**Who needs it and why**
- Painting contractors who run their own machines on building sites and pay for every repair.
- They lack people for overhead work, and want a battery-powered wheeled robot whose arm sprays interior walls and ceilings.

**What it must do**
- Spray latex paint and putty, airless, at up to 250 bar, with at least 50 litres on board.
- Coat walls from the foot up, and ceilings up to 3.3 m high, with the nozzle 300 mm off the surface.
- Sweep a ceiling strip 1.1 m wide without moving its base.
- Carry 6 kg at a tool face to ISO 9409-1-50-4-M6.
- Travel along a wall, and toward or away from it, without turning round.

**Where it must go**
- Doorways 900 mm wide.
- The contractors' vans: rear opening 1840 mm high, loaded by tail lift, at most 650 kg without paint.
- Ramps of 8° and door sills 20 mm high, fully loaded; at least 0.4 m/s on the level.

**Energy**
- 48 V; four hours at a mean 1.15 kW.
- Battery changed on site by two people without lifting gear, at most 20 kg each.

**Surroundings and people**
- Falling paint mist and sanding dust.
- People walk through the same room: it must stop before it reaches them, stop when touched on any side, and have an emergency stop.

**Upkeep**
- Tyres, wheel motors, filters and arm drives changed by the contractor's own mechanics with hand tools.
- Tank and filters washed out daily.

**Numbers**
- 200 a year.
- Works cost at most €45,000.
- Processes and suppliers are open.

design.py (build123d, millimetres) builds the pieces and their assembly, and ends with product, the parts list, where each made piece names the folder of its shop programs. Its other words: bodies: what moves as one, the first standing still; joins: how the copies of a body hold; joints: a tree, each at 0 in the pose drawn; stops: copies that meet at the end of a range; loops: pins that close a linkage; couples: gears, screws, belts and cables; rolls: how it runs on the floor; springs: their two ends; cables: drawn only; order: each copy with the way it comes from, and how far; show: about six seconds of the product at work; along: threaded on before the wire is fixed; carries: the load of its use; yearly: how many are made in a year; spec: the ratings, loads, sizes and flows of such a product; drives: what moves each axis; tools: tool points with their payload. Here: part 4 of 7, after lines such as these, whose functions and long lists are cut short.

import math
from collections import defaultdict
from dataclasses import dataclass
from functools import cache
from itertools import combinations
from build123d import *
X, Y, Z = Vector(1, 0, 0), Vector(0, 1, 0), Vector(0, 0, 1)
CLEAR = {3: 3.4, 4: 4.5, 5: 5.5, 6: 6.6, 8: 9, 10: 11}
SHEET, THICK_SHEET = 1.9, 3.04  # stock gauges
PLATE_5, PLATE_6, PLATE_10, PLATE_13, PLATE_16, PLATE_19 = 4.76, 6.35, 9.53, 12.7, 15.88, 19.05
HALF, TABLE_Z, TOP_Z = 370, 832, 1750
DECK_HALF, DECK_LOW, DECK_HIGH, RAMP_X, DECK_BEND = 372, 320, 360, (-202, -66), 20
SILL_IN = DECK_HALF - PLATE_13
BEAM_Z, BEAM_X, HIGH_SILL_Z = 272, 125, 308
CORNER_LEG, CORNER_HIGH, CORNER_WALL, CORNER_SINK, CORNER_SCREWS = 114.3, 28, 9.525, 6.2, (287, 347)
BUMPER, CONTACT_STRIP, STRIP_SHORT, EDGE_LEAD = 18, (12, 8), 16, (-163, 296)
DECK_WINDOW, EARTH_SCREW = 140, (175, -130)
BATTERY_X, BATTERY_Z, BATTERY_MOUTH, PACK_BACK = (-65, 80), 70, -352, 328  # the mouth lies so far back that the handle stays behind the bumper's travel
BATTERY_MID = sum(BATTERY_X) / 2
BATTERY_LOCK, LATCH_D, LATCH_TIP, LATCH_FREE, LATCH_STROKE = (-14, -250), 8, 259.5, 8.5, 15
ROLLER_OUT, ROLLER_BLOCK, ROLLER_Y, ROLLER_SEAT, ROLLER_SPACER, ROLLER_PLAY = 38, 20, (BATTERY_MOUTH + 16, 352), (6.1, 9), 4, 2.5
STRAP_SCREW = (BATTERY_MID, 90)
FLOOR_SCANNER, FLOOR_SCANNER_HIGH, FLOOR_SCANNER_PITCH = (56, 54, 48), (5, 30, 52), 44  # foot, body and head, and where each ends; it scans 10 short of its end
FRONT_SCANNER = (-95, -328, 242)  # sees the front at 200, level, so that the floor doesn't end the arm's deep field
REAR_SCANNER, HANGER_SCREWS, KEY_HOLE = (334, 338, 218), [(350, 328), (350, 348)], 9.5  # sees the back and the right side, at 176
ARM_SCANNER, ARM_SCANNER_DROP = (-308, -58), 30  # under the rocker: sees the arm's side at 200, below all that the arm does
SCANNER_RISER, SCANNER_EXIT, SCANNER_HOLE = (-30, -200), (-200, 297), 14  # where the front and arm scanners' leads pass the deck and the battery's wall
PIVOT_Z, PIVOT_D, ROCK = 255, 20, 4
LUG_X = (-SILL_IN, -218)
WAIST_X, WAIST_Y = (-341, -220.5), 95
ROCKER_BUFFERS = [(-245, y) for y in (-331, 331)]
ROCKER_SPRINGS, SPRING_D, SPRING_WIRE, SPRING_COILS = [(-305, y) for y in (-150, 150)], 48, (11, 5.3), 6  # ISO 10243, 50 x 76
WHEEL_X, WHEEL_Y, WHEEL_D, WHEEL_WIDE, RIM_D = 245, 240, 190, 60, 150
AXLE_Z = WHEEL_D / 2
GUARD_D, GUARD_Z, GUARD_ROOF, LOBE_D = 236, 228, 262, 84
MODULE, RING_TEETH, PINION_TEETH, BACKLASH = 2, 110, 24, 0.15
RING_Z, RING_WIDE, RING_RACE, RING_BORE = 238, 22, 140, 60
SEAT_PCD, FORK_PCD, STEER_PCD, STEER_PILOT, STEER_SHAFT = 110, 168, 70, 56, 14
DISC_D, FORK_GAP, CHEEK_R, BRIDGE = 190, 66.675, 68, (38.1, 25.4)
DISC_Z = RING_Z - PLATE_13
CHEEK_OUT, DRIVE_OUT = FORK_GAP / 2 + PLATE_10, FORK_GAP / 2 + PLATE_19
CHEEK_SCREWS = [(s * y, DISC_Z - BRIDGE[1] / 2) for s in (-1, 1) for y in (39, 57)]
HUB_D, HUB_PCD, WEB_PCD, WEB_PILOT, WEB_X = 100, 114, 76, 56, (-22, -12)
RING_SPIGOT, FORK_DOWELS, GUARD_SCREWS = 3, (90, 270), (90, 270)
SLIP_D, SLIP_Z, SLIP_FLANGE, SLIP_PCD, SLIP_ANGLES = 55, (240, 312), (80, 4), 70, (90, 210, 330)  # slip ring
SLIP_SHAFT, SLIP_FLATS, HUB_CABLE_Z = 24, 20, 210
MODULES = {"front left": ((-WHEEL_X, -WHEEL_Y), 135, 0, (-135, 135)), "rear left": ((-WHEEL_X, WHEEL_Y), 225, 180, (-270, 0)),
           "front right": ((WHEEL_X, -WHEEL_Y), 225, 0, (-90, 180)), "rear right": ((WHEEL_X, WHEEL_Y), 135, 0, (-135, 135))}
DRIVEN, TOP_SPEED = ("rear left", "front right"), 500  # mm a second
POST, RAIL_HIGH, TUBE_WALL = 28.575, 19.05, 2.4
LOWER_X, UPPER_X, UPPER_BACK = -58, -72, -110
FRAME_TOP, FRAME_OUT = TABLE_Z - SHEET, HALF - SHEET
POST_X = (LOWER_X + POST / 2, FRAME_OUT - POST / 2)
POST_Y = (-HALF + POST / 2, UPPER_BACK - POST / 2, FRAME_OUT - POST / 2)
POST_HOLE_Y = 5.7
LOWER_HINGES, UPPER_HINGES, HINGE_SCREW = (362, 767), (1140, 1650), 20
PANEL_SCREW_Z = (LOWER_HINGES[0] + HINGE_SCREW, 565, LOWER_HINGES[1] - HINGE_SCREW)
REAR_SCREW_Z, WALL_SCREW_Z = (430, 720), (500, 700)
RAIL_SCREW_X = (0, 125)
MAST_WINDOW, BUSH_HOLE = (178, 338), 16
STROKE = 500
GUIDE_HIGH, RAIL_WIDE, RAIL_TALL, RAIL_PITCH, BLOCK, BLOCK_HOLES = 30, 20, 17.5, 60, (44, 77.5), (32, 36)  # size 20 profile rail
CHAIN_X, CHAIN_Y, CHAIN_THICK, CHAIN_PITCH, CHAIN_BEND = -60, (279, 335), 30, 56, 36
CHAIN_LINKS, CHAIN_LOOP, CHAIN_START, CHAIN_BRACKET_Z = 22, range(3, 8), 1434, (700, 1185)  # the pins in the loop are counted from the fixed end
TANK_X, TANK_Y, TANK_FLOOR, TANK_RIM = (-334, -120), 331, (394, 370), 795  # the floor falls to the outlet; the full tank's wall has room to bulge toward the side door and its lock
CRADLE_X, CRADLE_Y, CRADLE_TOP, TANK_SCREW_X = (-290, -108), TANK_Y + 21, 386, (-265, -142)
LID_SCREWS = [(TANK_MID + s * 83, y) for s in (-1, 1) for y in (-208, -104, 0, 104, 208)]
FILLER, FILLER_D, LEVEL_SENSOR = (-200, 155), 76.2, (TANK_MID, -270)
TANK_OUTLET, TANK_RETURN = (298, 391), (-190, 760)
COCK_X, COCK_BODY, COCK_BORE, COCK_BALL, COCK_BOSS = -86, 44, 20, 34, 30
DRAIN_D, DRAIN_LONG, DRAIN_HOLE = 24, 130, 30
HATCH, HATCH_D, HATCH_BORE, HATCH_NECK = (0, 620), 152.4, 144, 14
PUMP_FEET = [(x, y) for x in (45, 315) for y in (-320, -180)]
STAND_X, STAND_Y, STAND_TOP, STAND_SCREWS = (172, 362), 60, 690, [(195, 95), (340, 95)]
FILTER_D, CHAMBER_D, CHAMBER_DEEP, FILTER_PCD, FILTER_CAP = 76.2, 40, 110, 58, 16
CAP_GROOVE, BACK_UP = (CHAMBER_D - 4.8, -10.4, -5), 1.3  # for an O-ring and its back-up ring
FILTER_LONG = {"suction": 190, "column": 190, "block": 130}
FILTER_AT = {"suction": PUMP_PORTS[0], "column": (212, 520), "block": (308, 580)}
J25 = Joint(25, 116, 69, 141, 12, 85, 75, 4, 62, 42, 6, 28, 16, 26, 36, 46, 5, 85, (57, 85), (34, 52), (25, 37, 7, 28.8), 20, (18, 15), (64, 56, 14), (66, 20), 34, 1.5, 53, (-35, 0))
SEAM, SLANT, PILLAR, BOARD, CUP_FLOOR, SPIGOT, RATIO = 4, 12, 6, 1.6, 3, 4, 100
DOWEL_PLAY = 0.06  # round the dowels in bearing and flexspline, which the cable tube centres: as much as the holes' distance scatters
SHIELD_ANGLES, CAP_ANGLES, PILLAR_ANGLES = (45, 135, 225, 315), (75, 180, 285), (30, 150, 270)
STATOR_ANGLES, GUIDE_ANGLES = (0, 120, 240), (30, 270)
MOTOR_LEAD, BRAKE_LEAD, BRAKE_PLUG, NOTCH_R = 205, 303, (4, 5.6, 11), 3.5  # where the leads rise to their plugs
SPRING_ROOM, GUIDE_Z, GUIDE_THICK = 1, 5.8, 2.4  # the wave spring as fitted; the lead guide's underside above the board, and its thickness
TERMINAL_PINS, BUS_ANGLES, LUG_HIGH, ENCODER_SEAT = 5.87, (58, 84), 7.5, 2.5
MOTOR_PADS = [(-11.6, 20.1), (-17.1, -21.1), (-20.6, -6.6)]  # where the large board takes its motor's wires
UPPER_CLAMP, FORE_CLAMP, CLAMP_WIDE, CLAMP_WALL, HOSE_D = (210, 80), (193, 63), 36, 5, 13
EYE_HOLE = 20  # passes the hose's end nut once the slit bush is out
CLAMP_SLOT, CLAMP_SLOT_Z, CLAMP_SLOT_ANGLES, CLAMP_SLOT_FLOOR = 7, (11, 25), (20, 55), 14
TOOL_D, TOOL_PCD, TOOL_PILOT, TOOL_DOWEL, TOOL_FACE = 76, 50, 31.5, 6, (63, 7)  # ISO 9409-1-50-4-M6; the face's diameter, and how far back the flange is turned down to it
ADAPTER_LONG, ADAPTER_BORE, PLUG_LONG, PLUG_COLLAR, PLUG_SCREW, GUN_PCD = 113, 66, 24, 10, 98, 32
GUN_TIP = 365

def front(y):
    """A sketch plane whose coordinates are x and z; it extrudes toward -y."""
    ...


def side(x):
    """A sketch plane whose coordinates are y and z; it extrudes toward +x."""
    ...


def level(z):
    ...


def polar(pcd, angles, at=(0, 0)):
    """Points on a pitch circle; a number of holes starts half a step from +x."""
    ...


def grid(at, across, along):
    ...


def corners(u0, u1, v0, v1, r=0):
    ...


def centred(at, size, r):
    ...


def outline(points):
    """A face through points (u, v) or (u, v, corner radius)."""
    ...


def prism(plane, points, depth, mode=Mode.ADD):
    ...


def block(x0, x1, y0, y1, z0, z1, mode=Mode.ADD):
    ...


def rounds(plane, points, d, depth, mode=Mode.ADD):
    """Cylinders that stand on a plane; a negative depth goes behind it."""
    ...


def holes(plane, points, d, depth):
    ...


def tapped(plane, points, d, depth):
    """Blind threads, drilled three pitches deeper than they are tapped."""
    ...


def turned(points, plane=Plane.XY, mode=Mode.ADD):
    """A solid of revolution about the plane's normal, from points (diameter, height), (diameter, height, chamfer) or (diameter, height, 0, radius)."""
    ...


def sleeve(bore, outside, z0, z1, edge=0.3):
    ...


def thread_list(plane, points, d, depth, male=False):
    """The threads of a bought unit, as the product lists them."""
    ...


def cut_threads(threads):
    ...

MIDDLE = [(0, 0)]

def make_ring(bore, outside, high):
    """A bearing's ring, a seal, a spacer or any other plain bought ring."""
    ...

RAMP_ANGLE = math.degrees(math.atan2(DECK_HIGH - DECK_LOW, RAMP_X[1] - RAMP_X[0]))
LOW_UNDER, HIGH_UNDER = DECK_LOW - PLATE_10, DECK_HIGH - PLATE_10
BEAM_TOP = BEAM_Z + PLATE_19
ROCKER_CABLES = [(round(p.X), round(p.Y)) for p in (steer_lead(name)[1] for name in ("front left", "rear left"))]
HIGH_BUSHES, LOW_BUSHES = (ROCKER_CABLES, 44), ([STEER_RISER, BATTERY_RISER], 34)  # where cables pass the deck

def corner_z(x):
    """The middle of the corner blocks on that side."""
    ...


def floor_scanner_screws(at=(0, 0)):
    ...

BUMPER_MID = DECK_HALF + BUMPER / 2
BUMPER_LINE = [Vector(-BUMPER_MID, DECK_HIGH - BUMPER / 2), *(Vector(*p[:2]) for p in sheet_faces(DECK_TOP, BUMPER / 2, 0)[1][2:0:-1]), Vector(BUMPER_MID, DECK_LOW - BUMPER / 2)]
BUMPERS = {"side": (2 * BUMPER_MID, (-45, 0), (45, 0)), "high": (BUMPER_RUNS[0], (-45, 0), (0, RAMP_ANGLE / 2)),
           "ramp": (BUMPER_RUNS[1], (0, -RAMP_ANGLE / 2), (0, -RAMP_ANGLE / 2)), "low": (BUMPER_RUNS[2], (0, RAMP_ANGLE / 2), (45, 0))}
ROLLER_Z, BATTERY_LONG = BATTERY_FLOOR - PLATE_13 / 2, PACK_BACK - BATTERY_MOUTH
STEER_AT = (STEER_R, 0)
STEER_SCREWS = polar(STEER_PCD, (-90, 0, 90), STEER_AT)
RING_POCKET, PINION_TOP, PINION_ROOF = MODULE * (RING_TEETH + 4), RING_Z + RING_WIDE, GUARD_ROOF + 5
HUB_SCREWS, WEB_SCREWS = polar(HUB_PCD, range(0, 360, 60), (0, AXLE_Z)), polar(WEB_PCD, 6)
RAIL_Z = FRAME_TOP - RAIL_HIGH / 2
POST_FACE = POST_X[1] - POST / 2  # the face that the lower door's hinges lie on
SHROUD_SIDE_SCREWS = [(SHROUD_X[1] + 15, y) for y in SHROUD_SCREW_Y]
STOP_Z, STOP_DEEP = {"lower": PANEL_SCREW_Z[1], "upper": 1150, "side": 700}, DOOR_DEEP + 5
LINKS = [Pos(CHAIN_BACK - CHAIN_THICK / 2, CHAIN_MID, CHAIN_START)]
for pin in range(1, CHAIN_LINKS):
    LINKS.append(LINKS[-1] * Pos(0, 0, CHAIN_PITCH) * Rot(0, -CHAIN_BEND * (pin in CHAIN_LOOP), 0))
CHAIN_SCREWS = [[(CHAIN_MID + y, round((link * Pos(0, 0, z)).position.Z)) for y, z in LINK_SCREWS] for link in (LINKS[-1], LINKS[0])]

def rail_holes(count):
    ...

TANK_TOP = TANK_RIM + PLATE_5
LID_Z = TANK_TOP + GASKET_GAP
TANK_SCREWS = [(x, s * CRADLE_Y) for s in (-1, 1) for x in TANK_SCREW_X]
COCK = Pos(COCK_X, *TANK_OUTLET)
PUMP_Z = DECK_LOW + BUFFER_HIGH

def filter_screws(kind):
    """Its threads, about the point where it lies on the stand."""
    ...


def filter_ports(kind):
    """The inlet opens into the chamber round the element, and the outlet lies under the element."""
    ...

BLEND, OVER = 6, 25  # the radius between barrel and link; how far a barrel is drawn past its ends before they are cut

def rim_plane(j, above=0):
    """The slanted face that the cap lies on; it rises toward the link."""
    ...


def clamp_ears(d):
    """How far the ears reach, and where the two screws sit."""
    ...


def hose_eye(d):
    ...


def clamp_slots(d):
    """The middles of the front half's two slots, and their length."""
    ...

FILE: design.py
@cache
def make_clamp(d, back):
    """Half a link clamp, drawn toward +y. The back half has the threads and the hose's eye."""
    (left, right), screws = clamp_ears(d)
    with BuildPart() as clamp:
        with BuildSketch() as section:
            Circle(d / 2 + CLAMP_WALL)
            Polygon((left, 0), (right, 0), (right, 11), (left, 11), align=None)
            if back:
                with Locations(hose_eye(d)):
                    Circle(HOSE_D / 2 + 8)
            fillet([v for v in section.vertices() if v.Y > 1 and abs(math.hypot(v.X, v.Y) - d / 2 - CLAMP_WALL) < 0.01], 5)
            Circle(d / 2, mode=Mode.SUBTRACT)
            Polygon((-d - 40, 1), (-d - 40, -d), (d, -d), (d, 1), align=None, mode=Mode.SUBTRACT)
        extrude(amount=CLAMP_WIDE)
        holes(front(11), screws, 5 if back else CLEAR[5], 11)
        if back:
            holes(level(0), [hose_eye(d)], EYE_HOLE, CLAMP_WIDE)
        else:
            middles, long = clamp_slots(d)
            with BuildSketch(front(CLAMP_SLOT_FLOOR)):
                with Locations(*middles):
                    SlotOverall(long, CLAMP_SLOT)
            extrude(amount=-d, mode=Mode.SUBTRACT)
    return clamp.part


# ---------------------------------------------------------------- arm: what is inside each joint

def outer_ring_threads(j):
    return thread_list(level(j.outer_top), j.ring_holes, j.ring_screw, -12)


@cache
def make_output_inner(j):
    with BuildPart() as ring:
        turned(sleeve(j.bore, j.cup_d + 2, 0, j.inner_top))
        holes(level(0), j.cup_holes, CLEAR[j.cup_screw], j.inner_top)
        holes(level(0), j.dowel_holes, j.dowel[0] + DOWEL_PLAY, j.inner_top)
    return ring.part


@cache
def make_output_outer(j):
    with BuildPart() as ring:
        turned(sleeve(j.cup_d + 2.1, j.ring_d, 2, j.outer_top))
        cut_threads(outer_ring_threads(j))
    return ring.part


@cache
def make_flexspline(j):
    with BuildPart() as cup:
        floor, top = j.inner_top + CUP_FLOOR, j.case_z - 1
        turned([(j.bore, j.inner_top), (j.cup_d, j.inner_top, 0.5), (j.cup_d, top), (j.cup_d - 1.2, top), (j.cup_d - 1.2, floor), (j.bore, floor)])
        holes(level(j.inner_top), j.cup_holes, CLEAR[j.cup_screw], CUP_FLOOR)
        holes(level(j.inner_top), j.dowel_holes, j.dowel[0] + DOWEL_PLAY, CUP_FLOOR)
    return cup.part


@cache
def make_circular_spline(j):
    with BuildPart() as ring:
        turned(sleeve(j.cup_d + 0.1, j.ring_d, j.spline_z, j.case_z))
        holes(level(j.spline_z), j.ring_holes, CLEAR[j.ring_screw], j.case_z - j.spline_z)
    return ring.part


def two_flats(across, wide, z0, z1, mode=Mode.ADD):
    """On a shaft, or in the bore that it drives."""
    for s in (-1, 1):
        block(-wide / 2, wide / 2, s * across / 2, s * (across / 2 + 1), z0, z1, mode)


@cache
def make_wave_generator(j):
    """Its hub shuts the front bearing's inner ring in against the shaft's shoulder, so that this bearing takes the gear's thrust both ways."""
    d, top, ring = j.cup_d - 1.3, j.case_z - 1, j.case_z + 2
    with BuildPart() as cam:
        turned([(j.hub_d, j.spline_z, 0.3), (d, j.spline_z, 0.3), (d, top, 0.3), (j.bearing[3], top), (j.bearing[3], ring, 0.3), (j.hub_d, ring, 0.3)])
        two_flats(j.flats, j.hub_d / 2, j.spline_z + 0.3, j.case_z - 1.3)
    return cam.part


def motor_case_line(j):
    race, top = j.bearing[1] + 0.02, j.case_z + 2 + j.bearing[2]
    return [(race - 3, j.case_z), (j.ring_d + 0.03, j.case_z), (j.ring_d + 0.03, j.case_z - 2, 0.3), (j.case_d, j.case_z - 2, 0.5), (j.case_d, j.case_top, 0.3),
            (j.stator_d + 0.04, j.case_top, 0.4), (j.stator_d + 0.04, j.stator_z[0]), (j.stator_d - 2, j.stator_z[0]), (j.stator_d - 2, top),
            (race, top, 0.3), (race, j.case_z + 2), (race - 3, j.case_z + 2)]


@cache
def make_motor_case(j):
    with BuildPart() as case:
        turned(motor_case_line(j))
        holes(level(j.case_z), j.ring_holes, CLEAR[j.ring_screw], j.flange)
        holes(level(j.case_z + j.flange), j.ring_holes, {3: 6, 4: 7.5}[j.ring_screw], j.bearing[2])
        tapped(level(j.case_top), polar(j.shield_pcd, SHIELD_ANGLES), 3, -8)
    return case.part


def lead_notch(j, wall=0):
    """Open to the shield's rim, so that the motor's leads are laid in from the side with their plug on."""
    start, wide = j.notch
    return Rot(0, 0, MOTOR_LEAD) * outline(corners(start + wall, j.d, wall - wide / 2, wide / 2 - wall, NOTCH_R - wall))


@cache
def make_shield(j):
    """Its flange lands on the case, and its spigot ends 0.8 short of the stator, which three set screws press on the case's shoulder.
    The rear bearing slides in it, against a wave spring."""
    race, top, rim, end = j.bearing[1] + 0.02, j.shield_z + j.bearing[2] + SPRING_ROOM, j.stator_d - 2.4, j.stator_z[1] + 0.8
    with BuildPart() as shield:
        turned([(race, j.shield_z, 0.3), (rim, j.shield_z), (rim, end), (j.stator_d, end, 0.3), (j.stator_d, j.case_top), (j.case_d, j.case_top), (j.case_d, j.brake_z, 0.3),
                (race - 4, j.brake_z), (race - 4, top), (race, top)])
        for points, d in ((polar(j.shield_pcd, SHIELD_ANGLES), CLEAR[3]), (polar(j.cap_pcd, CAP_ANGLES), 3), (polar(j.brake[1], PILLAR_ANGLES), 3), (j.stator_screws, 3)):
            holes(level(j.shield_z), points, d, j.brake_z - j.shield_z)
        extrude(level(end) * lead_notch(j), j.brake_z - end, mode=Mode.SUBTRACT)
    return shield.part


def make_wave_spring(j):
    """It preloads both rotor bearings, whatever the stack is off by (0.2 at most, of 1.4 that it gives). Drawn flat, at its fitted height"""
    return make_ring(j.bearing[1] - 4.4, j.bearing[1] - 0.4, SPRING_ROOM)


@cache
def make_notch_liner(j):
    with BuildPart() as liner:
        extrude(level(j.case_top + 0.5) * lead_notch(j), j.brake_z - j.case_top - 1)
        extrude(level(j.case_top) * lead_notch(j, 1), j.brake_z - j.case_top, mode=Mode.SUBTRACT)
        rounds(level(j.case_top), MIDDLE, j.case_d - 1, j.brake_z - j.case_top, Mode.INTERSECT)
    return liner.part


@cache
def make_lead_plug(deep, wide, long):
    """Both halves of a keyed in-line plug, mated; it hangs from z = 0, with its back on x = 0."""
    with BuildPart() as plug:
        prism(level(0), corners(0, deep, -wide / 2, wide / 2, 1), -long)
        block(deep, deep + 0.8, -1, 1, -0.7 * long, -0.3 * long)
    return plug.part


@cache
def make_lead_guide(j):
    """Stands still on two of the board's screws, 0.8 over the turning encoder ring. The leads bend over its round eye and twist in the tube below it."""
    top = GUIDE_Z + GUIDE_THICK
    with BuildPart() as guide:
        turned([(j.eye, GUIDE_Z, 0, 0.8), (j.eye + 9, GUIDE_Z), (j.eye + 9, top, 0, 1.5), (j.eye, top, 0, 1.5)])
        for angle in GUIDE_ANGLES:
            prism(Plane(Pos(0, 0, GUIDE_Z) * Rot(0, 0, angle)), corners(j.eye / 2 + 2, j.brake[1] / 2, -2.5, 2.5), GUIDE_THICK)
        rounds(level(0), polar(j.brake[1], GUIDE_ANGLES), 6.4, top)
        holes(level(0), polar(j.brake[1], GUIDE_ANGLES), CLEAR[3], top)
    return guide.part


@cache
def make_rotor_shaft(j):
    seat, abut, front_top = j.bearing[0] + 0.01, j.bearing[3], j.case_z + 2 + j.bearing[2]
    z0, z1, end, hub = j.stator_z[0] + 1.5, j.stator_z[1] + 0.5, j.brake_top + 1 + ENCODER_SEAT, j.hub_d - 0.04
    with BuildPart() as shaft:
        turned([(j.shaft_bore, j.spline_z, 0.2), (hub, j.spline_z, 0.3), (hub, j.hub_top), (seat, j.hub_top, 0.2), (seat, front_top), (abut, front_top), (abut, z0 - 1.5), (j.rotor_d[0] + 2, z0 - 1.5),
                (j.rotor_d[0] + 2, z0), (j.rotor_d[0] - 0.04, z0), (j.rotor_d[0] - 0.04, z1, 0.3), (abut, z1), (abut, j.shield_z), (seat, j.shield_z), (seat, j.brake_z + 1, 0.2), (hub, j.brake_z + 1),
                (hub, end - ENCODER_SEAT), (j.ring_seat - 0.04, end - ENCODER_SEAT), (j.ring_seat - 0.04, end, 0.2), (j.shaft_bore, end, 0.2)])
        for ends in ((j.spline_z, j.hub_top), (j.brake_z + 1, end)):
            two_flats(j.shaft_flats, j.hub_d, *ends, Mode.SUBTRACT)
    return shaft.part


@cache
def make_cable_tube(j):
    """It pilots the output bearing and the flexspline; its collar carries the shaft seal, and runs close in the rotor shaft."""
    outside, bore, top = *j.tube, j.board_z + BOARD + 1.5 + ENCODER_SEAT
    spigot, pilot, floor, collar = j.bore - 2.04, j.bore - 0.03, j.inner_top + CUP_FLOOR, j.shaft_bore - 0.4
    with BuildPart() as tube:
        turned([(bore, -SPIGOT, 0.3), (spigot, -SPIGOT, 0.4), (spigot, 0), (pilot, 0), (pilot, floor, 0.4), (collar, floor), (collar, j.case_z, 0.3), (outside - 0.04, j.case_z),
                (outside - 0.04, top, 0.2), (bore, top, 0.3)])
    return tube.part


@cache
def make_shaft_seal(j):
    """A V-ring, drawn 3% under its seat and with its lip 0.4 into the wave generator. With the sealed rotor bearing it keeps the gear's grease from brake and encoders."""
    bore, lip = round(0.97 * (j.shaft_bore - 0.4), 1), j.hub_d + 4
    with BuildPart() as seal:
        turned([(bore, -5), (bore + 5, -5), (bore + 5, -2.6), (bore + 2.4, -2.2), (lip, -0.2), (lip - 1, 0.4), (bore, -1.8)])
    return seal.part


@cache
def make_encoder_ring(j, seat, bore):
    """Pressed on to its lip, which sets it 0.5 from its chip, with low-strength retaining compound against the scatter of the fit; it pulls off again."""
    grip, top = seat - 0.07, ENCODER_SEAT + 1
    with BuildPart() as ring:
        turned([(grip, 0, 0.3), (j.encoder_d, 0), (j.encoder_d, top), (bore + 0.4, top), (bore + 0.4, ENCODER_SEAT), (grip, ENCODER_SEAT)])
    return ring.part


@cache
def make_brake(j):
    outside, pcd, high = j.brake
    with BuildPart() as brake:
        turned([(j.hub_d + 7, 0), (outside, 0), (outside, high, 0.5), (j.hub_d + 7, high), (j.hub_d + 7, 4.1), (pcd - 6, 4.1), (pcd - 6, 1.9), (j.hub_d + 7, 1.9)])
        holes(level(0), polar(pcd, PILLAR_ANGLES), CLEAR[3], high)
    return brake.part


@cache
def make_brake_disc(j):
    with BuildPart() as disc:
        turned([(j.hub_d, 1, 0.2), (j.hub_d + 6, 1), (j.hub_d + 6, 2), (j.brake[1] - 7, 2), (j.brake[1] - 7, 4), (j.hub_d + 6, 4), (j.hub_d + 6, 8), (j.hub_d, 8)])
        two_flats(j.flats, j.hub_d / 2, 1.2, 8)
    return disc.part


@cache
def make_pillar(long):
    """A hexagon spacer, M3, with a stud of that length."""
    with BuildPart() as pillar:
        prism(level(0), polar(5.77, 6), PILLAR)
        rounds(level(0), MIDDLE, 3, -long)
        holes(level(PILLAR), MIDDLE, 3, -5)
    return pillar.part


@cache
def make_driver_board(j):
    outside, hole = j.board
    with BuildPart() as board:
        rounds(level(0), MIDDLE, outside, BOARD)
        holes(level(0), MIDDLE, hole, BOARD)
        holes(level(0), polar(j.brake[1], PILLAR_ANGLES), 3.2, BOARD)
        holes(level(0), [tuple((place * Pos(*pin)).position)[:2] for place in j.terminal_places for pin in grid((0, 0), TERMINAL_PINS, TERMINAL_PINS)], 1.85, BOARD)
        holes(level(0), j.terminals, 3.2, BOARD)
        if j is J25:
            holes(level(0), MOTOR_PADS, 2.15, BOARD)
    return board.part


@cache
def make_power_terminal():
    """With its screw and two ring lugs: the supply passes from lug to lug, and the board carries only its own motor's current. Its pins are left out"""
    with BuildPart() as terminal:
        prism(level(0), centred((0, 0), (7, 7), 0), LUG_HIGH - 2)
        rounds(level(0), MIDDLE, 6, LUG_HIGH + 2)
    return terminal.part


@cache
def make_bus_socket():
    with BuildPart() as socket:
        prism(level(0), centred((0, 0), (5.8, 4.2), 0), LUG_HIGH)
    return socket.part


def pillar_threads(j):
    return thread_list(level(0), MIDDLE, 3, -j.brake[2] - 5, True) + thread_list(level(PILLAR), MIDDLE, 3, -5)


def make_stator(j):
    return make_ring(j.rotor_d[1] + 1, j.stator_d, j.stator_z[1] - j.stator_z[0])


def make_rotor(j):
    return make_ring(*j.rotor_d, j.stator_z[1] - j.stator_z[0] - 2)


def make_seal(j):
    return make_ring(j.d - 12, j.d - 2, SEAM + 0.6)


CAP_GASKET, CAP_GAP = 1.5, 1  # the foam as cut, and the gap that the cap's posts leave it


def cap_screw(j):
    return 35 if j is J25 else 30


@cache
def make_cap_gasket(j):
    stretch = 1 / math.cos(math.radians(SLANT))
    with BuildPart() as gasket:
        with BuildSketch():
            Ellipse((j.d / 2 - 0.3) * stretch, j.d / 2 - 0.3)
            Ellipse((j.d / 2 - j.wall + 0.5) * stretch, j.d / 2 - j.wall + 0.5, mode=Mode.SUBTRACT)
        extrude(amount=CAP_GASKET)
    return gasket.part


def cap_dome(j, wall):
    with BuildPart() as dome:
        rounds(level(j.rim - OVER), MIDDLE, j.d - 2 * wall, 3 * OVER)
        split(bisect_by=rim_plane(j, j.cap - 0.7 * wall), keep=Keep.BOTTOM)
        fillet(dome.faces().sort_by(Axis.Z)[-1].edges(), j.cap - 2 - 0.7 * wall)
    return dome.part


def cap_seat(j):
    """The height at which the cap's screws bear."""
    return j.brake_z + cap_screw(j) - 4


@cache
def make_joint_cap(j):
    with BuildPart() as cap:
        add(cap_dome(j, 0))
        add(cap_dome(j, 3.5), mode=Mode.SUBTRACT)
        split(bisect_by=rim_plane(j).offset(CAP_GAP), keep=Keep.TOP)
        for x, y in polar(j.cap_pcd, CAP_ANGLES):
            turned([(0, 0), (7, 0), (8.6, high := j.long - 1.6 + x * math.tan(math.radians(SLANT)) - j.brake_z), (0, high)], Plane((x, y, j.brake_z)))
        turned([(0.64 * j.d, -0.5), (0.64 * j.d + 1.6, -0.5), (0.64 * j.d + 3.1, 1), (0.64 * j.d - 1.5, 1)], rim_plane(j, j.cap), Mode.SUBTRACT)
        for x, y in polar(j.cap_pcd, CAP_ANGLES):
            turned([(0, j.brake_z), (3.9, j.brake_z), (3.2, cap_seat(j)), (5.8, cap_seat(j)), (6.3, cap_seat(j) + OVER), (0, cap_seat(j) + OVER)], Plane((x, y, 0)), Mode.SUBTRACT)
    return cap.part


# ---------------------------------------------------------------- spray head: z runs from the tool flange to the tip, x is up

PLUG_ANGLES, ADAPTER_VENT, GUN_INLET = (60, 180, 300), 18, (-8, 168)
GUN_REAR = ADAPTER_LONG + PLUG_COLLAR
SENSOR_SCREWS = [(-14, 190), (-14, 250)]
GUN_THREADS = thread_list(level(GUN_REAR), polar(GUN_PCD, 4), 5, 14) + thread_list(side(24), SENSOR_SCREWS, 4, -10)


def tip_thread(male):
    return [{"male": male, "d": 22, "pitch": 25.4 / 14, "from": [0, 0, 304], "to": [0, 0, 318]}]


def socket_thread(male):
    return [{"male": male, "d": 12, "pitch": 1, "from": [0, 0, 7.5], "to": [0, 0, 15.5]}]


def radial(angle, r, z):
    """A plane that faces outward from the z axis."""
    way = Vector(math.cos(math.radians(angle)), math.sin(math.radians(angle)))
    return Plane(way * r + Z * z, Z, way)


@cache
def make_gun_adapter():
    """Nothing electric is in it, and its vents drain it."""
    with BuildPart() as adapter:
        turned([(20, -4, 0.5), (TOOL_PILOT - 0.03, -4, 0.5), (TOOL_PILOT - 0.03, 0), (TOOL_D, 0, 0.5), (TOOL_D, ADAPTER_LONG, 0.5), (ADAPTER_BORE, ADAPTER_LONG, 0.5), (ADAPTER_BORE, 10), (20, 10)])
        holes(level(0), polar(TOOL_PCD, 4), CLEAR[6], 10)
        holes(level(0), polar(TOOL_PCD, [180]), TOOL_DOWEL + 0.1, 10)
        for angle in PLUG_ANGLES:
            holes(radial(angle, TOOL_D / 2, PLUG_SCREW), MIDDLE, CLEAR[5], -8)
            holes(radial(angle, TOOL_D / 2, ADAPTER_VENT), MIDDLE, CLEAR[4], -8)
    return adapter.part


@cache
def make_gun_plug():
    with BuildPart() as plug:
        start = ADAPTER_LONG - PLUG_LONG
        turned([(20, start, 0.5), (ADAPTER_BORE - 0.04, start, 1), (ADAPTER_BORE - 0.04, ADAPTER_LONG), (TOOL_D, ADAPTER_LONG), (TOOL_D, GUN_REAR, 2), (20, GUN_REAR, 0.5)])
        holes(level(start), polar(GUN_PCD, 4), CLEAR[5], GUN_REAR - start)
        for angle in PLUG_ANGLES:
            tapped(radial(angle, ADAPTER_BORE / 2, PLUG_SCREW), MIDDLE, 5, -11)
    return plug.part


@cache
def make_gun():
    with BuildPart() as gun:
        rounds(level(GUN_REAR), MIDDLE, 47, 28)
        prism(level(150), corners(-26, 24, -26, 62, 2), 126)
        rounds(level(276), MIDDLE, 30, 28)
        rounds(level(304), MIDDLE, 22, 14)  # 7/8-14 for the tip guard
        rounds(level(150), [(4, 51)], 22, -62)
        prism(level(88), polar(20, 6, (4, 51)), -10)
        rounds(level(150), [(-16, 51)], 14, -38)
        rounds(front(62), [(0, 204)], 18, -5)
        rounds(front(62), [(13, 204)], 8, -4)
        rounds(front(62), grid((-1, 213), 38, 112), 6, -1.5)  # the side plate's screws
        rounds(front(-26), [GUN_INLET], 16, 14)  # paint inlet, 3/8 inch
        cut_threads(GUN_THREADS)
    return gun.part


@cache
def make_tip_guard():
    with BuildPart() as guard:
        turned([(22, 304), (36, 304, 1), (36, 338, 2), (6, 338), (2, 318), (22, 318)])
        for s in (-1, 1):
            prism(front(13), [(s * 12, 332), (s * 18, 326), (s * 34, GUN_TIP - 4), (s * 28, GUN_TIP)], 26)
        rounds(side(0), [(0, 328)], 9, 25)
        prism(side(23), corners(-3, 3, 300, 334, 2), 9)
    return guard.part


@cache
def make_head_sensor():
    with BuildPart() as sensor:
        prism(side(24), corners(-72, -2, 134, 290, 3), 35)
        holes(side(24), SENSOR_SCREWS, CLEAR[4], 35)
        holes(side(59), SENSOR_SCREWS, 8, -17)
    return sensor.part


# ---------------------------------------------------------------- putting it together

PLACES, BODIES = defaultdict(list), defaultdict(list, frame=[])
JOINS, JOINTS, LOOPS, COUPLES, DRIVES, STOPS, WHEELS, SPRINGS = [], [], [], [], [], [], [], []
HOME = Location()


def spot(plane, point=(0, 0)):
    """A place on a plane, with z along its normal."""
    return plane.location * Pos(*point)


def facing(plane, point=(0, 0)):
    """A place on a plane, with z against its normal."""
    return spot(plane, point) * Rot(180, 0, 0)

class Bench:
    """The steps that build the robot or one of its groups. Places and ways are given in the bench's frame."""

    def __init__(self, name="", frame=HOME, body="frame", steps=None):
        self.name, self.frame, self.body, self.steps = name, frame, body, [] if steps is None else steps

    def at(self, frame=HOME, body=None):
        return Bench(self.name, frame, body or self.body, self.steps)

    def way(self, way):
        return [round(v, 6) for v in (self.frame * Pos(way)).position - self.frame.position]

    def copy(self, piece, place=HOME, body=None):
        PLACES[piece].append(self.frame * place)
        BODIES[body or self.body].append(name := f"{piece}-{len(PLACES[piece])}")
        return name

    def step(self, names, way, travel, **how):
        """The way is a direction, or a list of moves from the place outward."""
        if self.steps and way is not None:
            how.update({"path": [self.way(move) for move in way]} if isinstance(way, list) else {"from": self.way(way), "travel": travel})
        self.steps.append({"put": list(names), **how})
        return names

    def fit(self, piece, place=HOME, way=Z, travel=100, body=None, **joins):
        """One copy, or a list of them; weld=copy, press=copy and so on join them."""
        names = [self.copy(piece, p, body) for p in (place if isinstance(place, list) else [place])]
        self.step(names, way, travel)
        JOINS.extend([name, other, kind] for name in names for kind, others in joins.items() for other in (others if isinstance(others, list) else [others]))
        return names if isinstance(place, list) else names[0]

    def unit(self, parts, way=Z, travel=100, **how):
        """The parts of one bought unit, each as (piece, place, body)."""
        return self.step([self.copy(*part) for part in parts], way, travel, **how)

    def screws(self, standard, d, long, plane, points, out=1, body=None, then=()):
        """Screws whose heads bear on the plane, and come from the side of its normal or, with out=-1, from the other."""
        name = {"ISO4762": "Cap screw", "ISO7380": "Button screw", "ISO10642": "Countersunk screw"}[standard] + f" M{d}x{long}"
        way = plane.z_dir * out
        return self.fit(name, [(spot if out > 0 else facing)(plane, p) for p in points], [way * (long + 2), *then] if then else way, long + 2, body)

    def nuts(self, kind, d, plane, points, holder, out=1):
        """Clinch nuts on the back of a sheet, or rivet nuts in the face of a tube."""
        places = [(spot if out > 0 else facing)(plane, p) for p in points]
        return self.fit(f"{kind} nut M{d}", places, plane.z_dir * out, 2 * d + 4, **{"press" if kind == "Clinch" else "crimp": holder})

    def mount(self, group, way=Z, travel=100, **how):
        self.step(["@" + group.name], way, travel, **how)
        self.steps.insert(-1, {"group": group.name, "steps": group.steps})


CAP_HEAD, BUTTON_HEAD, FLAT_HEAD = "ISO4762", "ISO7380", "ISO10642"


def hinge(name, on, moves, frame, span=None, **more):
    """A hinge about the z axis of a frame."""
    JOINTS.append({"name": name, "type": "hinge", "on": on, "moves": moves, "at": list(frame.position), "axis": Bench(frame=frame).way(Z), **({"range": list(span)} if span else {}), **more})


FRONT_SCANNER_PAD = Pos(FRONT_SCANNER)


def build_chassis(robot):
    """MIG fillet welds, upside down first; the whole is then drilled in line and powder coated, and gets its rivet nuts and cable bushes."""
    weldment = Bench("chassis")
    deck = weldment.fit("Deck")
    ends = weldment.fit("End sill", [Pos(0, -SILL_IN, 0), Pos(0, DECK_HALF, 0)], -Z, weld=deck)
    left = weldment.fit("Left sill", Pos(-DECK_HALF, 0, 0), -Z, weld=[deck, *ends])
    ribs = weldment.fit("Right sill", [Pos(SILL_IN, 0, 0), Pos(BEAM_X - PLATE_13, 0, 0)], -Z, weld=[deck, *ends])
    beam = weldment.fit("Wheel beam", HOME, -Z, weld=ends + ribs)
    weldment.fit("Pivot lug", [Pos(x, 0, 0) for x in LUG_X], -Z, 150, weld=deck)
    guides = weldment.fit("Battery guide", [Pos(x, 0, 0) for x in (BATTERY_X[0] + THICK_SHEET, BATTERY_X[1] - THICK_SHEET - PLATE_19)], -Z, weld=ends)
    box = weldment.fit("Battery box", HOME, -Z, weld=[deck, guides[1]])
    wall = weldment.fit("Battery wall", HOME, -X, 30, weld=[deck, box, guides[0]])
    weldment.fit("Roller block", [Pos(BATTERY_MID, ROLLER_Y[0], ROLLER_Z) * Rot(0, 0, turn) * Pos(ROLLER_OUT, 0, 0) for turn in (180, 0)], -Z, 20, weld=box)
    weldment.fit("Scanner pad", FRONT_SCANNER_PAD, -Z, 250, weld=wall)
    back = Bench("battery back with nut")
    back.nuts("Clinch", 4, front(DECK_HALF), [STRAP_SCREW], back.fit("Battery back", Pos(0, DECK_HALF + THICK_SHEET, 0), weld=[box, wall]))
    weldment.mount(back, Y)
    weldment.fit("Cradle", [Pos(0, s * CRADLE_Y, 0) for s in (-1, 1)], weld=deck)
    posts = [[weldment.fit("Rear post" if y > 0 else "Post", Pos(x, y, 0), weld=deck) for y in POST_Y] for x in POST_X]
    rails = [weldment.fit("Cross rail", Pos(POST_X[0] + POST / 2, y, RAIL_Z), weld=[posts[0][k], posts[1][k]]) for k, y in enumerate(POST_Y)]
    for k, x in enumerate(POST_X):
        weldment.fit("Short rail", Pos(x, POST_Y[0] + POST / 2, RAIL_Z) * Rot(0, 0, 90), weld=posts[k][:2])
    weldment.fit("Long rail", Pos(POST_X[1], POST_Y[1] + POST / 2, RAIL_Z) * Rot(0, 0, 90), weld=posts[1][1:])
    for post, y in zip(posts[1], POST_Y):
        weldment.nuts("Rivet", 4, side(FRAME_OUT), [(y + POST_HOLE_Y, z) for z in PANEL_SCREW_Z], post)
    for row, x in zip(posts, POST_X):
        weldment.nuts("Rivet", 4, front(FRAME_OUT), [(x, z) for z in REAR_SCREW_Z], row[2], -1)
    weldment.nuts("Rivet", 4, side(POST_FACE), [(POST_Y[0] + POST_HOLE_Y, z + s * HINGE_SCREW) for z in LOWER_HINGES for s in (-1, 1)], posts[1][0], -1)
    weldment.nuts("Rivet", 4, side(LOWER_X + POST), [(POST_Y[0] + POST_HOLE_Y, STOP_Z["lower"])], posts[0][0])
    for rail, y in zip(rails, POST_Y):
        weldment.nuts("Rivet", 5, level(FRAME_TOP), [(x, y) for x in RAIL_SCREW_X], rail)
    for z, (points, hole) in ((DECK_HIGH, HIGH_BUSHES), (DECK_LOW, LOW_BUSHES)):
        weldment.fit(f"Cable bush {hole}", [Pos(*p, z) for p in points], Z, 10, press=deck)
    weldment.fit("Cable bush 6", spot(side(DECK_HALF), EDGE_LEAD), X, 10, press=ribs[0])
    weldment.fit("Cable bush 6", facing(side(BEAM_X - PLATE_13), EDGE_LEAD), -X, 10, press=ribs[1])
    for place, way, holder in ((Pos(*SCANNER_RISER, DECK_LOW), Z, deck), (facing(side(BATTERY_X[0]), SCANNER_EXIT), -X, wall), (facing(level(BEAM_Z), REAR_SCANNER[:2]), -Z, beam)):
        weldment.fit(f"Cable bush {SCANNER_HOLE}", place, way, 10, press=holder)
    weldment.fit("Spring seat", [facing(level(HIGH_UNDER), p) for p in ROCKER_SPRINGS], -Z, 15, press=deck)
    robot.mount(weldment)
    robot.unit([("Battery latch", Pos(*BATTERY_LOCK, DECK_LOW)), ("Latch pin", Pos(*BATTERY_LOCK, DECK_LOW), "battery latch")], Z, 70)


def wheel_frames(name):
    """The frames of a module's fixed part and of its fork."""
    at, clock, heading, _ = MODULES[name]
    return Pos(*at) * Rot(0, 0, clock), Pos(*at) * Rot(0, 0, heading)


def build_wheel_module(name, carrier):
    _, clock, heading, span = MODULES[name]
    seat, frame = wheel_frames(name)
    fork_body, wheel_body, pinion_body = (f"{name} {part}" for part in ("fork", "wheel", "pinion"))
    axle = Plane((0, 0, AXLE_Z), Y, X)

    fork = Bench(f"{name} fork weldment", frame, fork_body)
    disc = fork.fit("Fork disc")
    if name in DRIVEN:
        cheek = fork.fit("Drive cheek", Pos(FORK_GAP / 2, 0, 0), -Z, weld=disc)
        fork.fit(f"Cable bush {BUSH_HOLE}", spot(side(DRIVE_OUT), (0, HUB_CABLE_Z)), X, 10, press=cheek)
    else:
        fork.fit("Fork bridge", [Pos(0, s * (CHEEK_SCREWS[2][0] + CHEEK_SCREWS[3][0]) / 2, CHEEK_SCREWS[0][1]) for s in (-1, 1)], -Z, weld=disc)
    wheel = Bench(f"{name} tyred wheel", frame, wheel_body)
    rim = wheel.fit("Wheel", axle.location)
    tyre = wheel.fit("Tyre", axle.location, X, overmould=rim)

    module = Bench(f"{name} module", frame, fork_body)
    _, ring = module.unit([("Slewing ring", Rot(0, 0, clock - heading), carrier), ("Slewing gear", HOME)])
    module.fit("Dowel", [Pos(*p, RING_Z - 6) for p in polar(FORK_PCD, FORK_DOWELS)], -Z, 15, press=ring)
    module.mount(fork, -Z)
    module.screws(CAP_HEAD, 8, 25, level(DISC_Z), polar(FORK_PCD, 8), -1)
    if name in DRIVEN:
        motor, hub = module.unit([("Hub motor", HOME), ("Hub flange", HOME, wheel_body)], X)
        module.screws(CAP_HEAD, 6, 25, side(DRIVE_OUT + 8), HUB_SCREWS)
        module.mount(wheel, -X)
        module.screws(CAP_HEAD, 8, 20, axle.offset(WEB_X[0]), WEB_SCREWS, -1, wheel_body)
        DRIVES.append({"joint": f"{name} wheel", "by": [motor, hub], "rated": 85, "peak": 200, "speed": round(360 * TOP_SPEED / (math.pi * WHEEL_D)), "brake": True})
    else:
        hub = wheel.fit("Idler hub", axle.location, X)
        wheel.screws(CAP_HEAD, 8, 20, axle.offset(WEB_X[0]), WEB_SCREWS, -1)
        for turn in (0, 180):
            race = Rot(0, 0, turn) * axle.offset(-WHEEL_WIDE / 2).location
            _, outer = wheel.unit([("Wheel bearing inner", race, fork_body), ("Wheel bearing outer", race)], -X if turn == 0 else X, 30)
            JOINS.append([outer, hub, "press"])
        for turn in (180, 0):
            cheek = Bench(f"{name} cheek at {turn}", frame * Rot(0, 0, turn), fork_body)
            cheek.fit("Stub", axle.offset(-FORK_GAP / 2).location, X, 20, press=cheek.fit("Plain cheek", Pos(-CHEEK_OUT, 0, 0)))
            module.at(cheek.frame).mount(cheek, [-20 * X, -250 * Z])
            module.at(cheek.frame).screws(FLAT_HEAD, 6, 20, side(-CHEEK_OUT), CHEEK_SCREWS, -1)
            if turn:
                module.mount(wheel, -X)

    steering = Bench(f"{name} steering motor", seat, carrier)
    mesh = Pos(*STEER_AT) * Rot(0, 0, 180 + 180 / PINION_TEETH + (clock - heading) * RING_TEETH / PINION_TEETH)
    case, shaft = steering.unit([("Steering motor", HOME), ("Steering shaft", mesh, pinion_body)])
    pinion = steering.fit("Pinion", mesh * Pos(0, 0, RING_Z), Z, 30, pinion_body)
    steering.fit("End washer", mesh * Pos(0, 0, PINION_TOP), Z, 10, pinion_body)
    steering.screws(BUTTON_HEAD, 5, 12, level(PINION_TOP + 2), [STEER_AT], body=pinion_body)
    fixed = module.at(seat, carrier)
    fixed.fit("Steering guard")
    fixed.screws(FLAT_HEAD, 5, 16, level(BEAM_Z), polar(SEAT_PCD, GUARD_SCREWS))
    fixed.mount(steering, -Z, 60)
    fixed.screws(CAP_HEAD, 5, 20, level(GUARD_Z - 8), STEER_SCREWS, -1)

    hinge(f"{name} steer", carrier, fork_body, frame * Pos(0, 0, RING_Z + RING_WIDE / 2), span)
    hinge(f"{name} pinion", carrier, pinion_body, seat * Pos(*STEER_AT, GUARD_Z))
    hinge(f"{name} wheel", fork_body, wheel_body, Location(Plane((frame * Pos(0, 0, AXLE_Z)).position, Y, X)))
    COUPLES.append({"follows": f"{name} pinion", "drive": f"{name} steer", "ratio": -RING_TEETH / PINION_TEETH, "between": [pinion, ring]})
    DRIVES.append({"joint": f"{name} steer", "by": [case, shaft], "rated": 60, "peak": 180, "speed": 90})
    WHEELS.append([f"{name} wheel", tyre])
    return module


def fit_bumper(robot, piece, which, place, way, sill):
    edge = Bench(f"{which} bumper on {sill}", place)
    edge.fit(f"Contact strip {which}", HOME, -X, BUMPERS[which][0], glue=edge.fit(piece, glue=["Deck-1", sill]))
    robot.mount(edge, way)


def build_running_gear(robot):
    rocker = Bench("rocker with wheels", body="rocker")
    plate = rocker.fit("Rocker")
    boss = rocker.fit("Rocker boss", HOME, -Z, weld=plate)
    rocker.fit("Bush", facing(side(WAIST_X[0]), (0, PIVOT_Z)), -X, 30, press=boss)
    rocker.fit("Bush", spot(side(WAIST_X[1]), (0, PIVOT_Z)), X, 30, press=boss)
    rocker.fit(f"Cable bush {BUSH_HOLE}", [Pos(*p, BEAM_TOP) for p in ROCKER_CABLES], Z, 10, press=plate)
    buffers = rocker.fit("Buffer", [Pos(*p, BEAM_TOP) for p in ROCKER_BUFFERS], Z, 15)
    rocker.fit("Spring seat", [Pos(*p, BEAM_TOP) for p in ROCKER_SPRINGS], Z, 15, press=plate)
    for p in ROCKER_SPRINGS:
        SPRINGS.append({"copy": rocker.fit("Rocker spring", Pos(*p, BEAM_TOP), Z, 20), "from": ["rocker", [*p, BEAM_TOP]], "to": ["frame", [*p, HIGH_UNDER]]})
    for name, (at, *_) in MODULES.items():
        bench = rocker if at[0] < 0 else robot
        bench.mount(build_wheel_module(name, bench.body), -Z)
        bench.screws(CAP_HEAD, 8, 45, level(BEAM_TOP), polar(SEAT_PCD, 8, at))
        if name in DRIVEN:
            bench.unit([("Slip ring", Pos(*at)), ("Slip ring rotor", wheel_frames(name)[1], f"{name} fork")], Z, 130)
            bench.screws(BUTTON_HEAD, 4, 12, level(BEAM_TOP + SLIP_FLANGE[1]), polar(SLIP_PCD, SLIP_ANGLES, at))
    robot.mount(rocker, -Z, 200)
    robot.fit("Pivot pin", spot(side(LUG_X[0]), (0, PIVOT_Z)), -X, 180)
    robot.fit("Set screw M8x12", [facing(level(PIVOT_Z - PIVOT_D / 2 - 11.98), (x + PLATE_16 / 2, 0)) for x in LUG_X], -Z, 20)
    # The floor sets the rocker, against two springs that centre it with 98 N m a degree: the body stands on all four wheels, and can't flop onto a buffer.
    hinge("rocker", "frame", "rocker", spot(side(-WHEEL_X - 35), (0, PIVOT_Z)), (-ROCK, ROCK), holds_by="load")
    STOPS.extend({"joint": "rocker", "at": s * ROCK, "between": [buffer, "Deck-1"]} for s, buffer in zip((-1, 1), buffers))

    for turn, (sx, sy) in zip(range(0, 360, 90), ((1, 1), (-1, 1), (-1, -1), (1, -1))):
        robot.fit("Corner block", Pos(sx * (DECK_HALF + CORNER_WALL), sy * (DECK_HALF + CORNER_WALL), corner_z(sx)) * Rot(0, 0, turn + 180), Vector(sx, sy, 0).normalized())
        head = DECK_HALF + CORNER_WALL - CORNER_SINK
        robot.screws(CAP_HEAD, 6, 14, front(sy * head), [(sx * x, corner_z(sx)) for x in CORNER_SCREWS], -sy)
        robot.screws(CAP_HEAD, 6, 14, side(sx * head), [(sy * y, corner_z(sx)) for y in CORNER_SCREWS], sx)
    for s, face, sill in ((-1, "front", "End sill-1"), (1, "rear", "End sill-2")):
        for which, start, slope in zip(("high", "ramp", "low"), BUMPER_LINE, (0, RAMP_ANGLE, 0)):
            fit_bumper(robot, f"Bumper {face} {which}", which, Pos(start.X, s * BUMPER_MID, start.Y) * Rot(0, slope, 0) * Rot(90 - 90 * s, 0, 0), s * Y, sill)
    for s, end, sill in ((-1, BUMPER_LINE[0], "Left sill-1"), (1, BUMPER_LINE[-1], "Right sill-1")):
        fit_bumper(robot, "Bumper side", "side", Pos(end.X, s * BUMPER_MID, end.Y) * Rot(0, 0, -90 * s), s * X, sill)


def fit_floor_scanner(bench, piece, seat, long):
    """Head down, under a seat whose z points up."""
    bench = bench.at(seat)
    bench.fit(piece, Rot(180, 0, 0), -Z, 60)
    bench.screws(CAP_HEAD, 4, long, level(-FLOOR_SCANNER_HIGH[0]), floor_scanner_screws(), -1)


def build_floor_scanners(robot):
    fit_floor_scanner(robot, "Floor scanner", FRONT_SCANNER_PAD, 12)
    robot.fit("Scanner hanger", HOME, X)
    robot.screws(CAP_HEAD, 5, 16, level(BEAM_Z - PLATE_5), HANGER_SCREWS, -1)
    fit_floor_scanner(robot, "Floor scanner", Pos(REAR_SCANNER), 10)
    rocker, z = robot.at(HOME, "rocker"), BEAM_Z - ARM_SCANNER_DROP
    rocker.fit("Scanner spacer", [Pos(*p, z) for p in floor_scanner_screws(ARM_SCANNER)], -Z, 60)
    fit_floor_scanner(rocker, "Arm scanner", Pos(*ARM_SCANNER, z), 45)


def filter_frame(kind):
    x, z = FILTER_AT[kind]
    return facing(front(STAND_Y + PLATE_5), (x, z)) if kind == "suction" else Pos(x, STAND_Y - FILTER_D / 2, z)


def build_pump_and_filters(robot):
    """The relief valve opens ahead of the first pressure filter's element, so that no clogged filter can cut it off from the pump."""
    robot.fit("Buffer", [Pos(*p, DECK_LOW) for p in PUMP_FEET], Z, 15)
    robot.fit("Pump", HOME, Z, 500)
    robot.screws(CAP_HEAD, 8, 20, level(PUMP_Z + 8), PUMP_FEET)
    stand = Bench("filters")
    stand.fit("Filter stand")
    for kind, extra in (("column", "Return valve"), ("block", "Pressure sensor"), ("suction", None)):
        unit, top = Bench(f"{kind} filter", filter_frame(kind)), FILTER_LONG[kind]
        body = unit.fit(f"{kind.title()} filter body")
        for port, fitting in zip(filter_ports(kind), ("Nipple", "Nipple", extra) if extra else ("Hose tail",) * 2):
            unit.fit(fitting, port.location, port.z_dir, 15, weld=[] if extra else body)
        unit.fit("Filter element" if extra else "Suction strainer", Pos(0, 0, top - CHAMBER_DEEP), Z, 120)
        cap = Bench(f"{kind} filter cap", unit.frame * Pos(0, 0, top))
        cap.fit("Filter cap")
        cap.fit("Back-up ring", Pos(0, 0, CAP_GROOVE[2] - BACK_UP), -Z, 20)
        cap.fit("Cap ring", Pos(0, 0, CAP_GROOVE[1] + 2), -Z, 20)
        unit.mount(cap, Z, 30)
        unit.screws(CAP_HEAD, 8, 30, level(top + FILTER_CAP), polar(FILTER_PCD, 4))
        out = -1 if kind == "suction" else 1
        stand.mount(unit, -out * Y)
        stand.screws(CAP_HEAD, 6, 16, front(STAND_Y + PLATE_5 * (out > 0)), [(FILTER_AT[kind][0] + u, FILTER_AT[kind][1] + v) for u, v in filter_screws(kind)], -out)
    robot.mount(stand, X, 250)
    robot.screws(CAP_HEAD, 8, 14, level(DECK_LOW + PLATE_5), STAND_SCREWS)
    robot.screws(BUTTON_HEAD, 5, 10, level(DECK_LOW), [EARTH_SCREW])
    robot.fit("Drip pan", Pos(WHEEL_X, WHEEL_Y, DECK_LOW), [25 * Z, 250 * Y], rests="Deck-1")


def build_table(robot):
    table = Bench("table with nuts")
    table.nuts("Clinch", 4, level(FRAME_TOP), SHROUD_SIDE_SCREWS, table.fit("Table"), -1)
    robot.mount(table)


def build_tank(robot):
    """TIG welded, then passivated and tried for leaks; the cock goes in when all welds are done."""
    tank = Bench("tank")
    body = tank.fit("Tank body")
    walls = [tank.fit("Tank wall", Pos(TANK_X[0], 0, 0), -X, weld=body), tank.fit("Tank port wall", Pos(TANK_X[1] - SHEET, 0, 0), X, weld=body)]
    top = tank.fit("Tank top", weld=[body, *walls])
    for s in (-1, 1):
        tank.fit("Tank foot", Pos(sum(TANK_SCREW_X) / 2, 0, 0) * Rot(0, 0, 90 - 90 * s), s * Y, weld=body)
    tank.fit("Outlet socket", spot(side(TANK_X[1]), TANK_OUTLET), X, 10, weld=walls[1])
    tank.fit("Hatch neck", facing(side(TANK_X[0]), HATCH), -X, weld=walls[0])
    tank.fit("Hatch cap", facing(side(TANK_X[0]), HATCH), -X, 20)
    tank.fit("Tank socket", spot(side(TANK_X[1]), TANK_RETURN), X, 10, weld=walls[1])
    tank.fit("Nipple", spot(side(TANK_X[1] + 12), TANK_RETURN), X, 15)
    tank.fit("Tank socket", Pos(*LEVEL_SENSOR, TANK_TOP), Z, 10, weld=top)
    tank.fit("Level sensor", Pos(*LEVEL_SENSOR, TANK_TOP + 12), Z, 15)
    tank.unit([("Tank cock", COCK), ("Cock ball", COCK, "tank cock")], X, 15)
    tank.fit("Lid gasket")
    lid = Bench("tank lid")
    lid.fit("Filler neck", Pos(*FILLER, LID_Z + THICK_SHEET), weld=lid.fit("Tank lid"))
    tank.mount(lid)
    tank.fit("Tank screw", [Pos(*p, LID_Z + THICK_SHEET) for p in LID_SCREWS], Z, 12)
    tank.fit("Filler cap", Pos(*FILLER, LID_Z + THICK_SHEET), Z, 30)
    robot.mount(tank, [10 * Z, -400 * X])
    robot.fit("Drain pipe", COCK * Pos(0, 0, 11 - COCK_BOSS - DRAIN_LONG), -Z, DRAIN_LONG)
    robot.screws(CAP_HEAD, 8, 16, level(CRADLE_TOP + THICK_SHEET), TANK_SCREWS)


def fit_guides(bench, rail, count, face, rails, start, heights, block_body):
    for y in rails:
        bench.fit(rail, Pos(face, y, start), -X)
    bench.screws(CAP_HEAD, 5, 16, side(face - RAIL_TALL + 8.5), [(y, start + z) for y in rails for z in rail_holes(count)], -1)
    for z in heights:
        bench.fit("Guide block", [Pos(face, y, z) for y in rails], Z, TOP_Z - z, block_body)


LINK_BODIES = ["frame", *(f"chain link {k}" for k in range(1, CHAIN_LINKS - 1)), "carriage"]


def build_chain(robot):
    """The links snap together one by one, from the carriage to the fixed end."""
    robot.fit("Chain end", LINKS[-1], Z, 1000, "carriage")
    robot.screws(BUTTON_HEAD, 5, 8, side(CHAIN_X - THICK_SHEET), CHAIN_SCREWS[0], -1, "carriage")
    for k in range(CHAIN_LINKS - 2, -1, -1):
        robot.unit([("Chain link" if k else "Chain end", LINKS[k], LINK_BODIES[k])], None, in_place="opened")
    for k in range(1, CHAIN_LINKS - 1):
        bent = CHAIN_BEND * (k in CHAIN_LOOP)
        hinge(f"chain pin {k}", LINK_BODIES[k - 1], LINK_BODIES[k], LINKS[k] * Rot(90, 0, 0), (-bent - 3, CHAIN_BEND - bent + 3), limp=True)
    LOOPS.append({"between": LINK_BODIES[-2:], "at": list(LINKS[-1].position), "axis": [0, 1, 0]})


def lifted(steps):
    """The lift raised by some pitches of the cable chain, whose loop rolls on by as many pins."""
    pins = range(CHAIN_LOOP[0], CHAIN_LOOP[-1] + STROKE // CHAIN_PITCH + 1)
    return {"lift": steps * CHAIN_PITCH, **{f"chain pin {k}": CHAIN_BEND * ((k - steps in CHAIN_LOOP) - (k in CHAIN_LOOP)) for k in (2, *pins, 16, 18, 19)}}
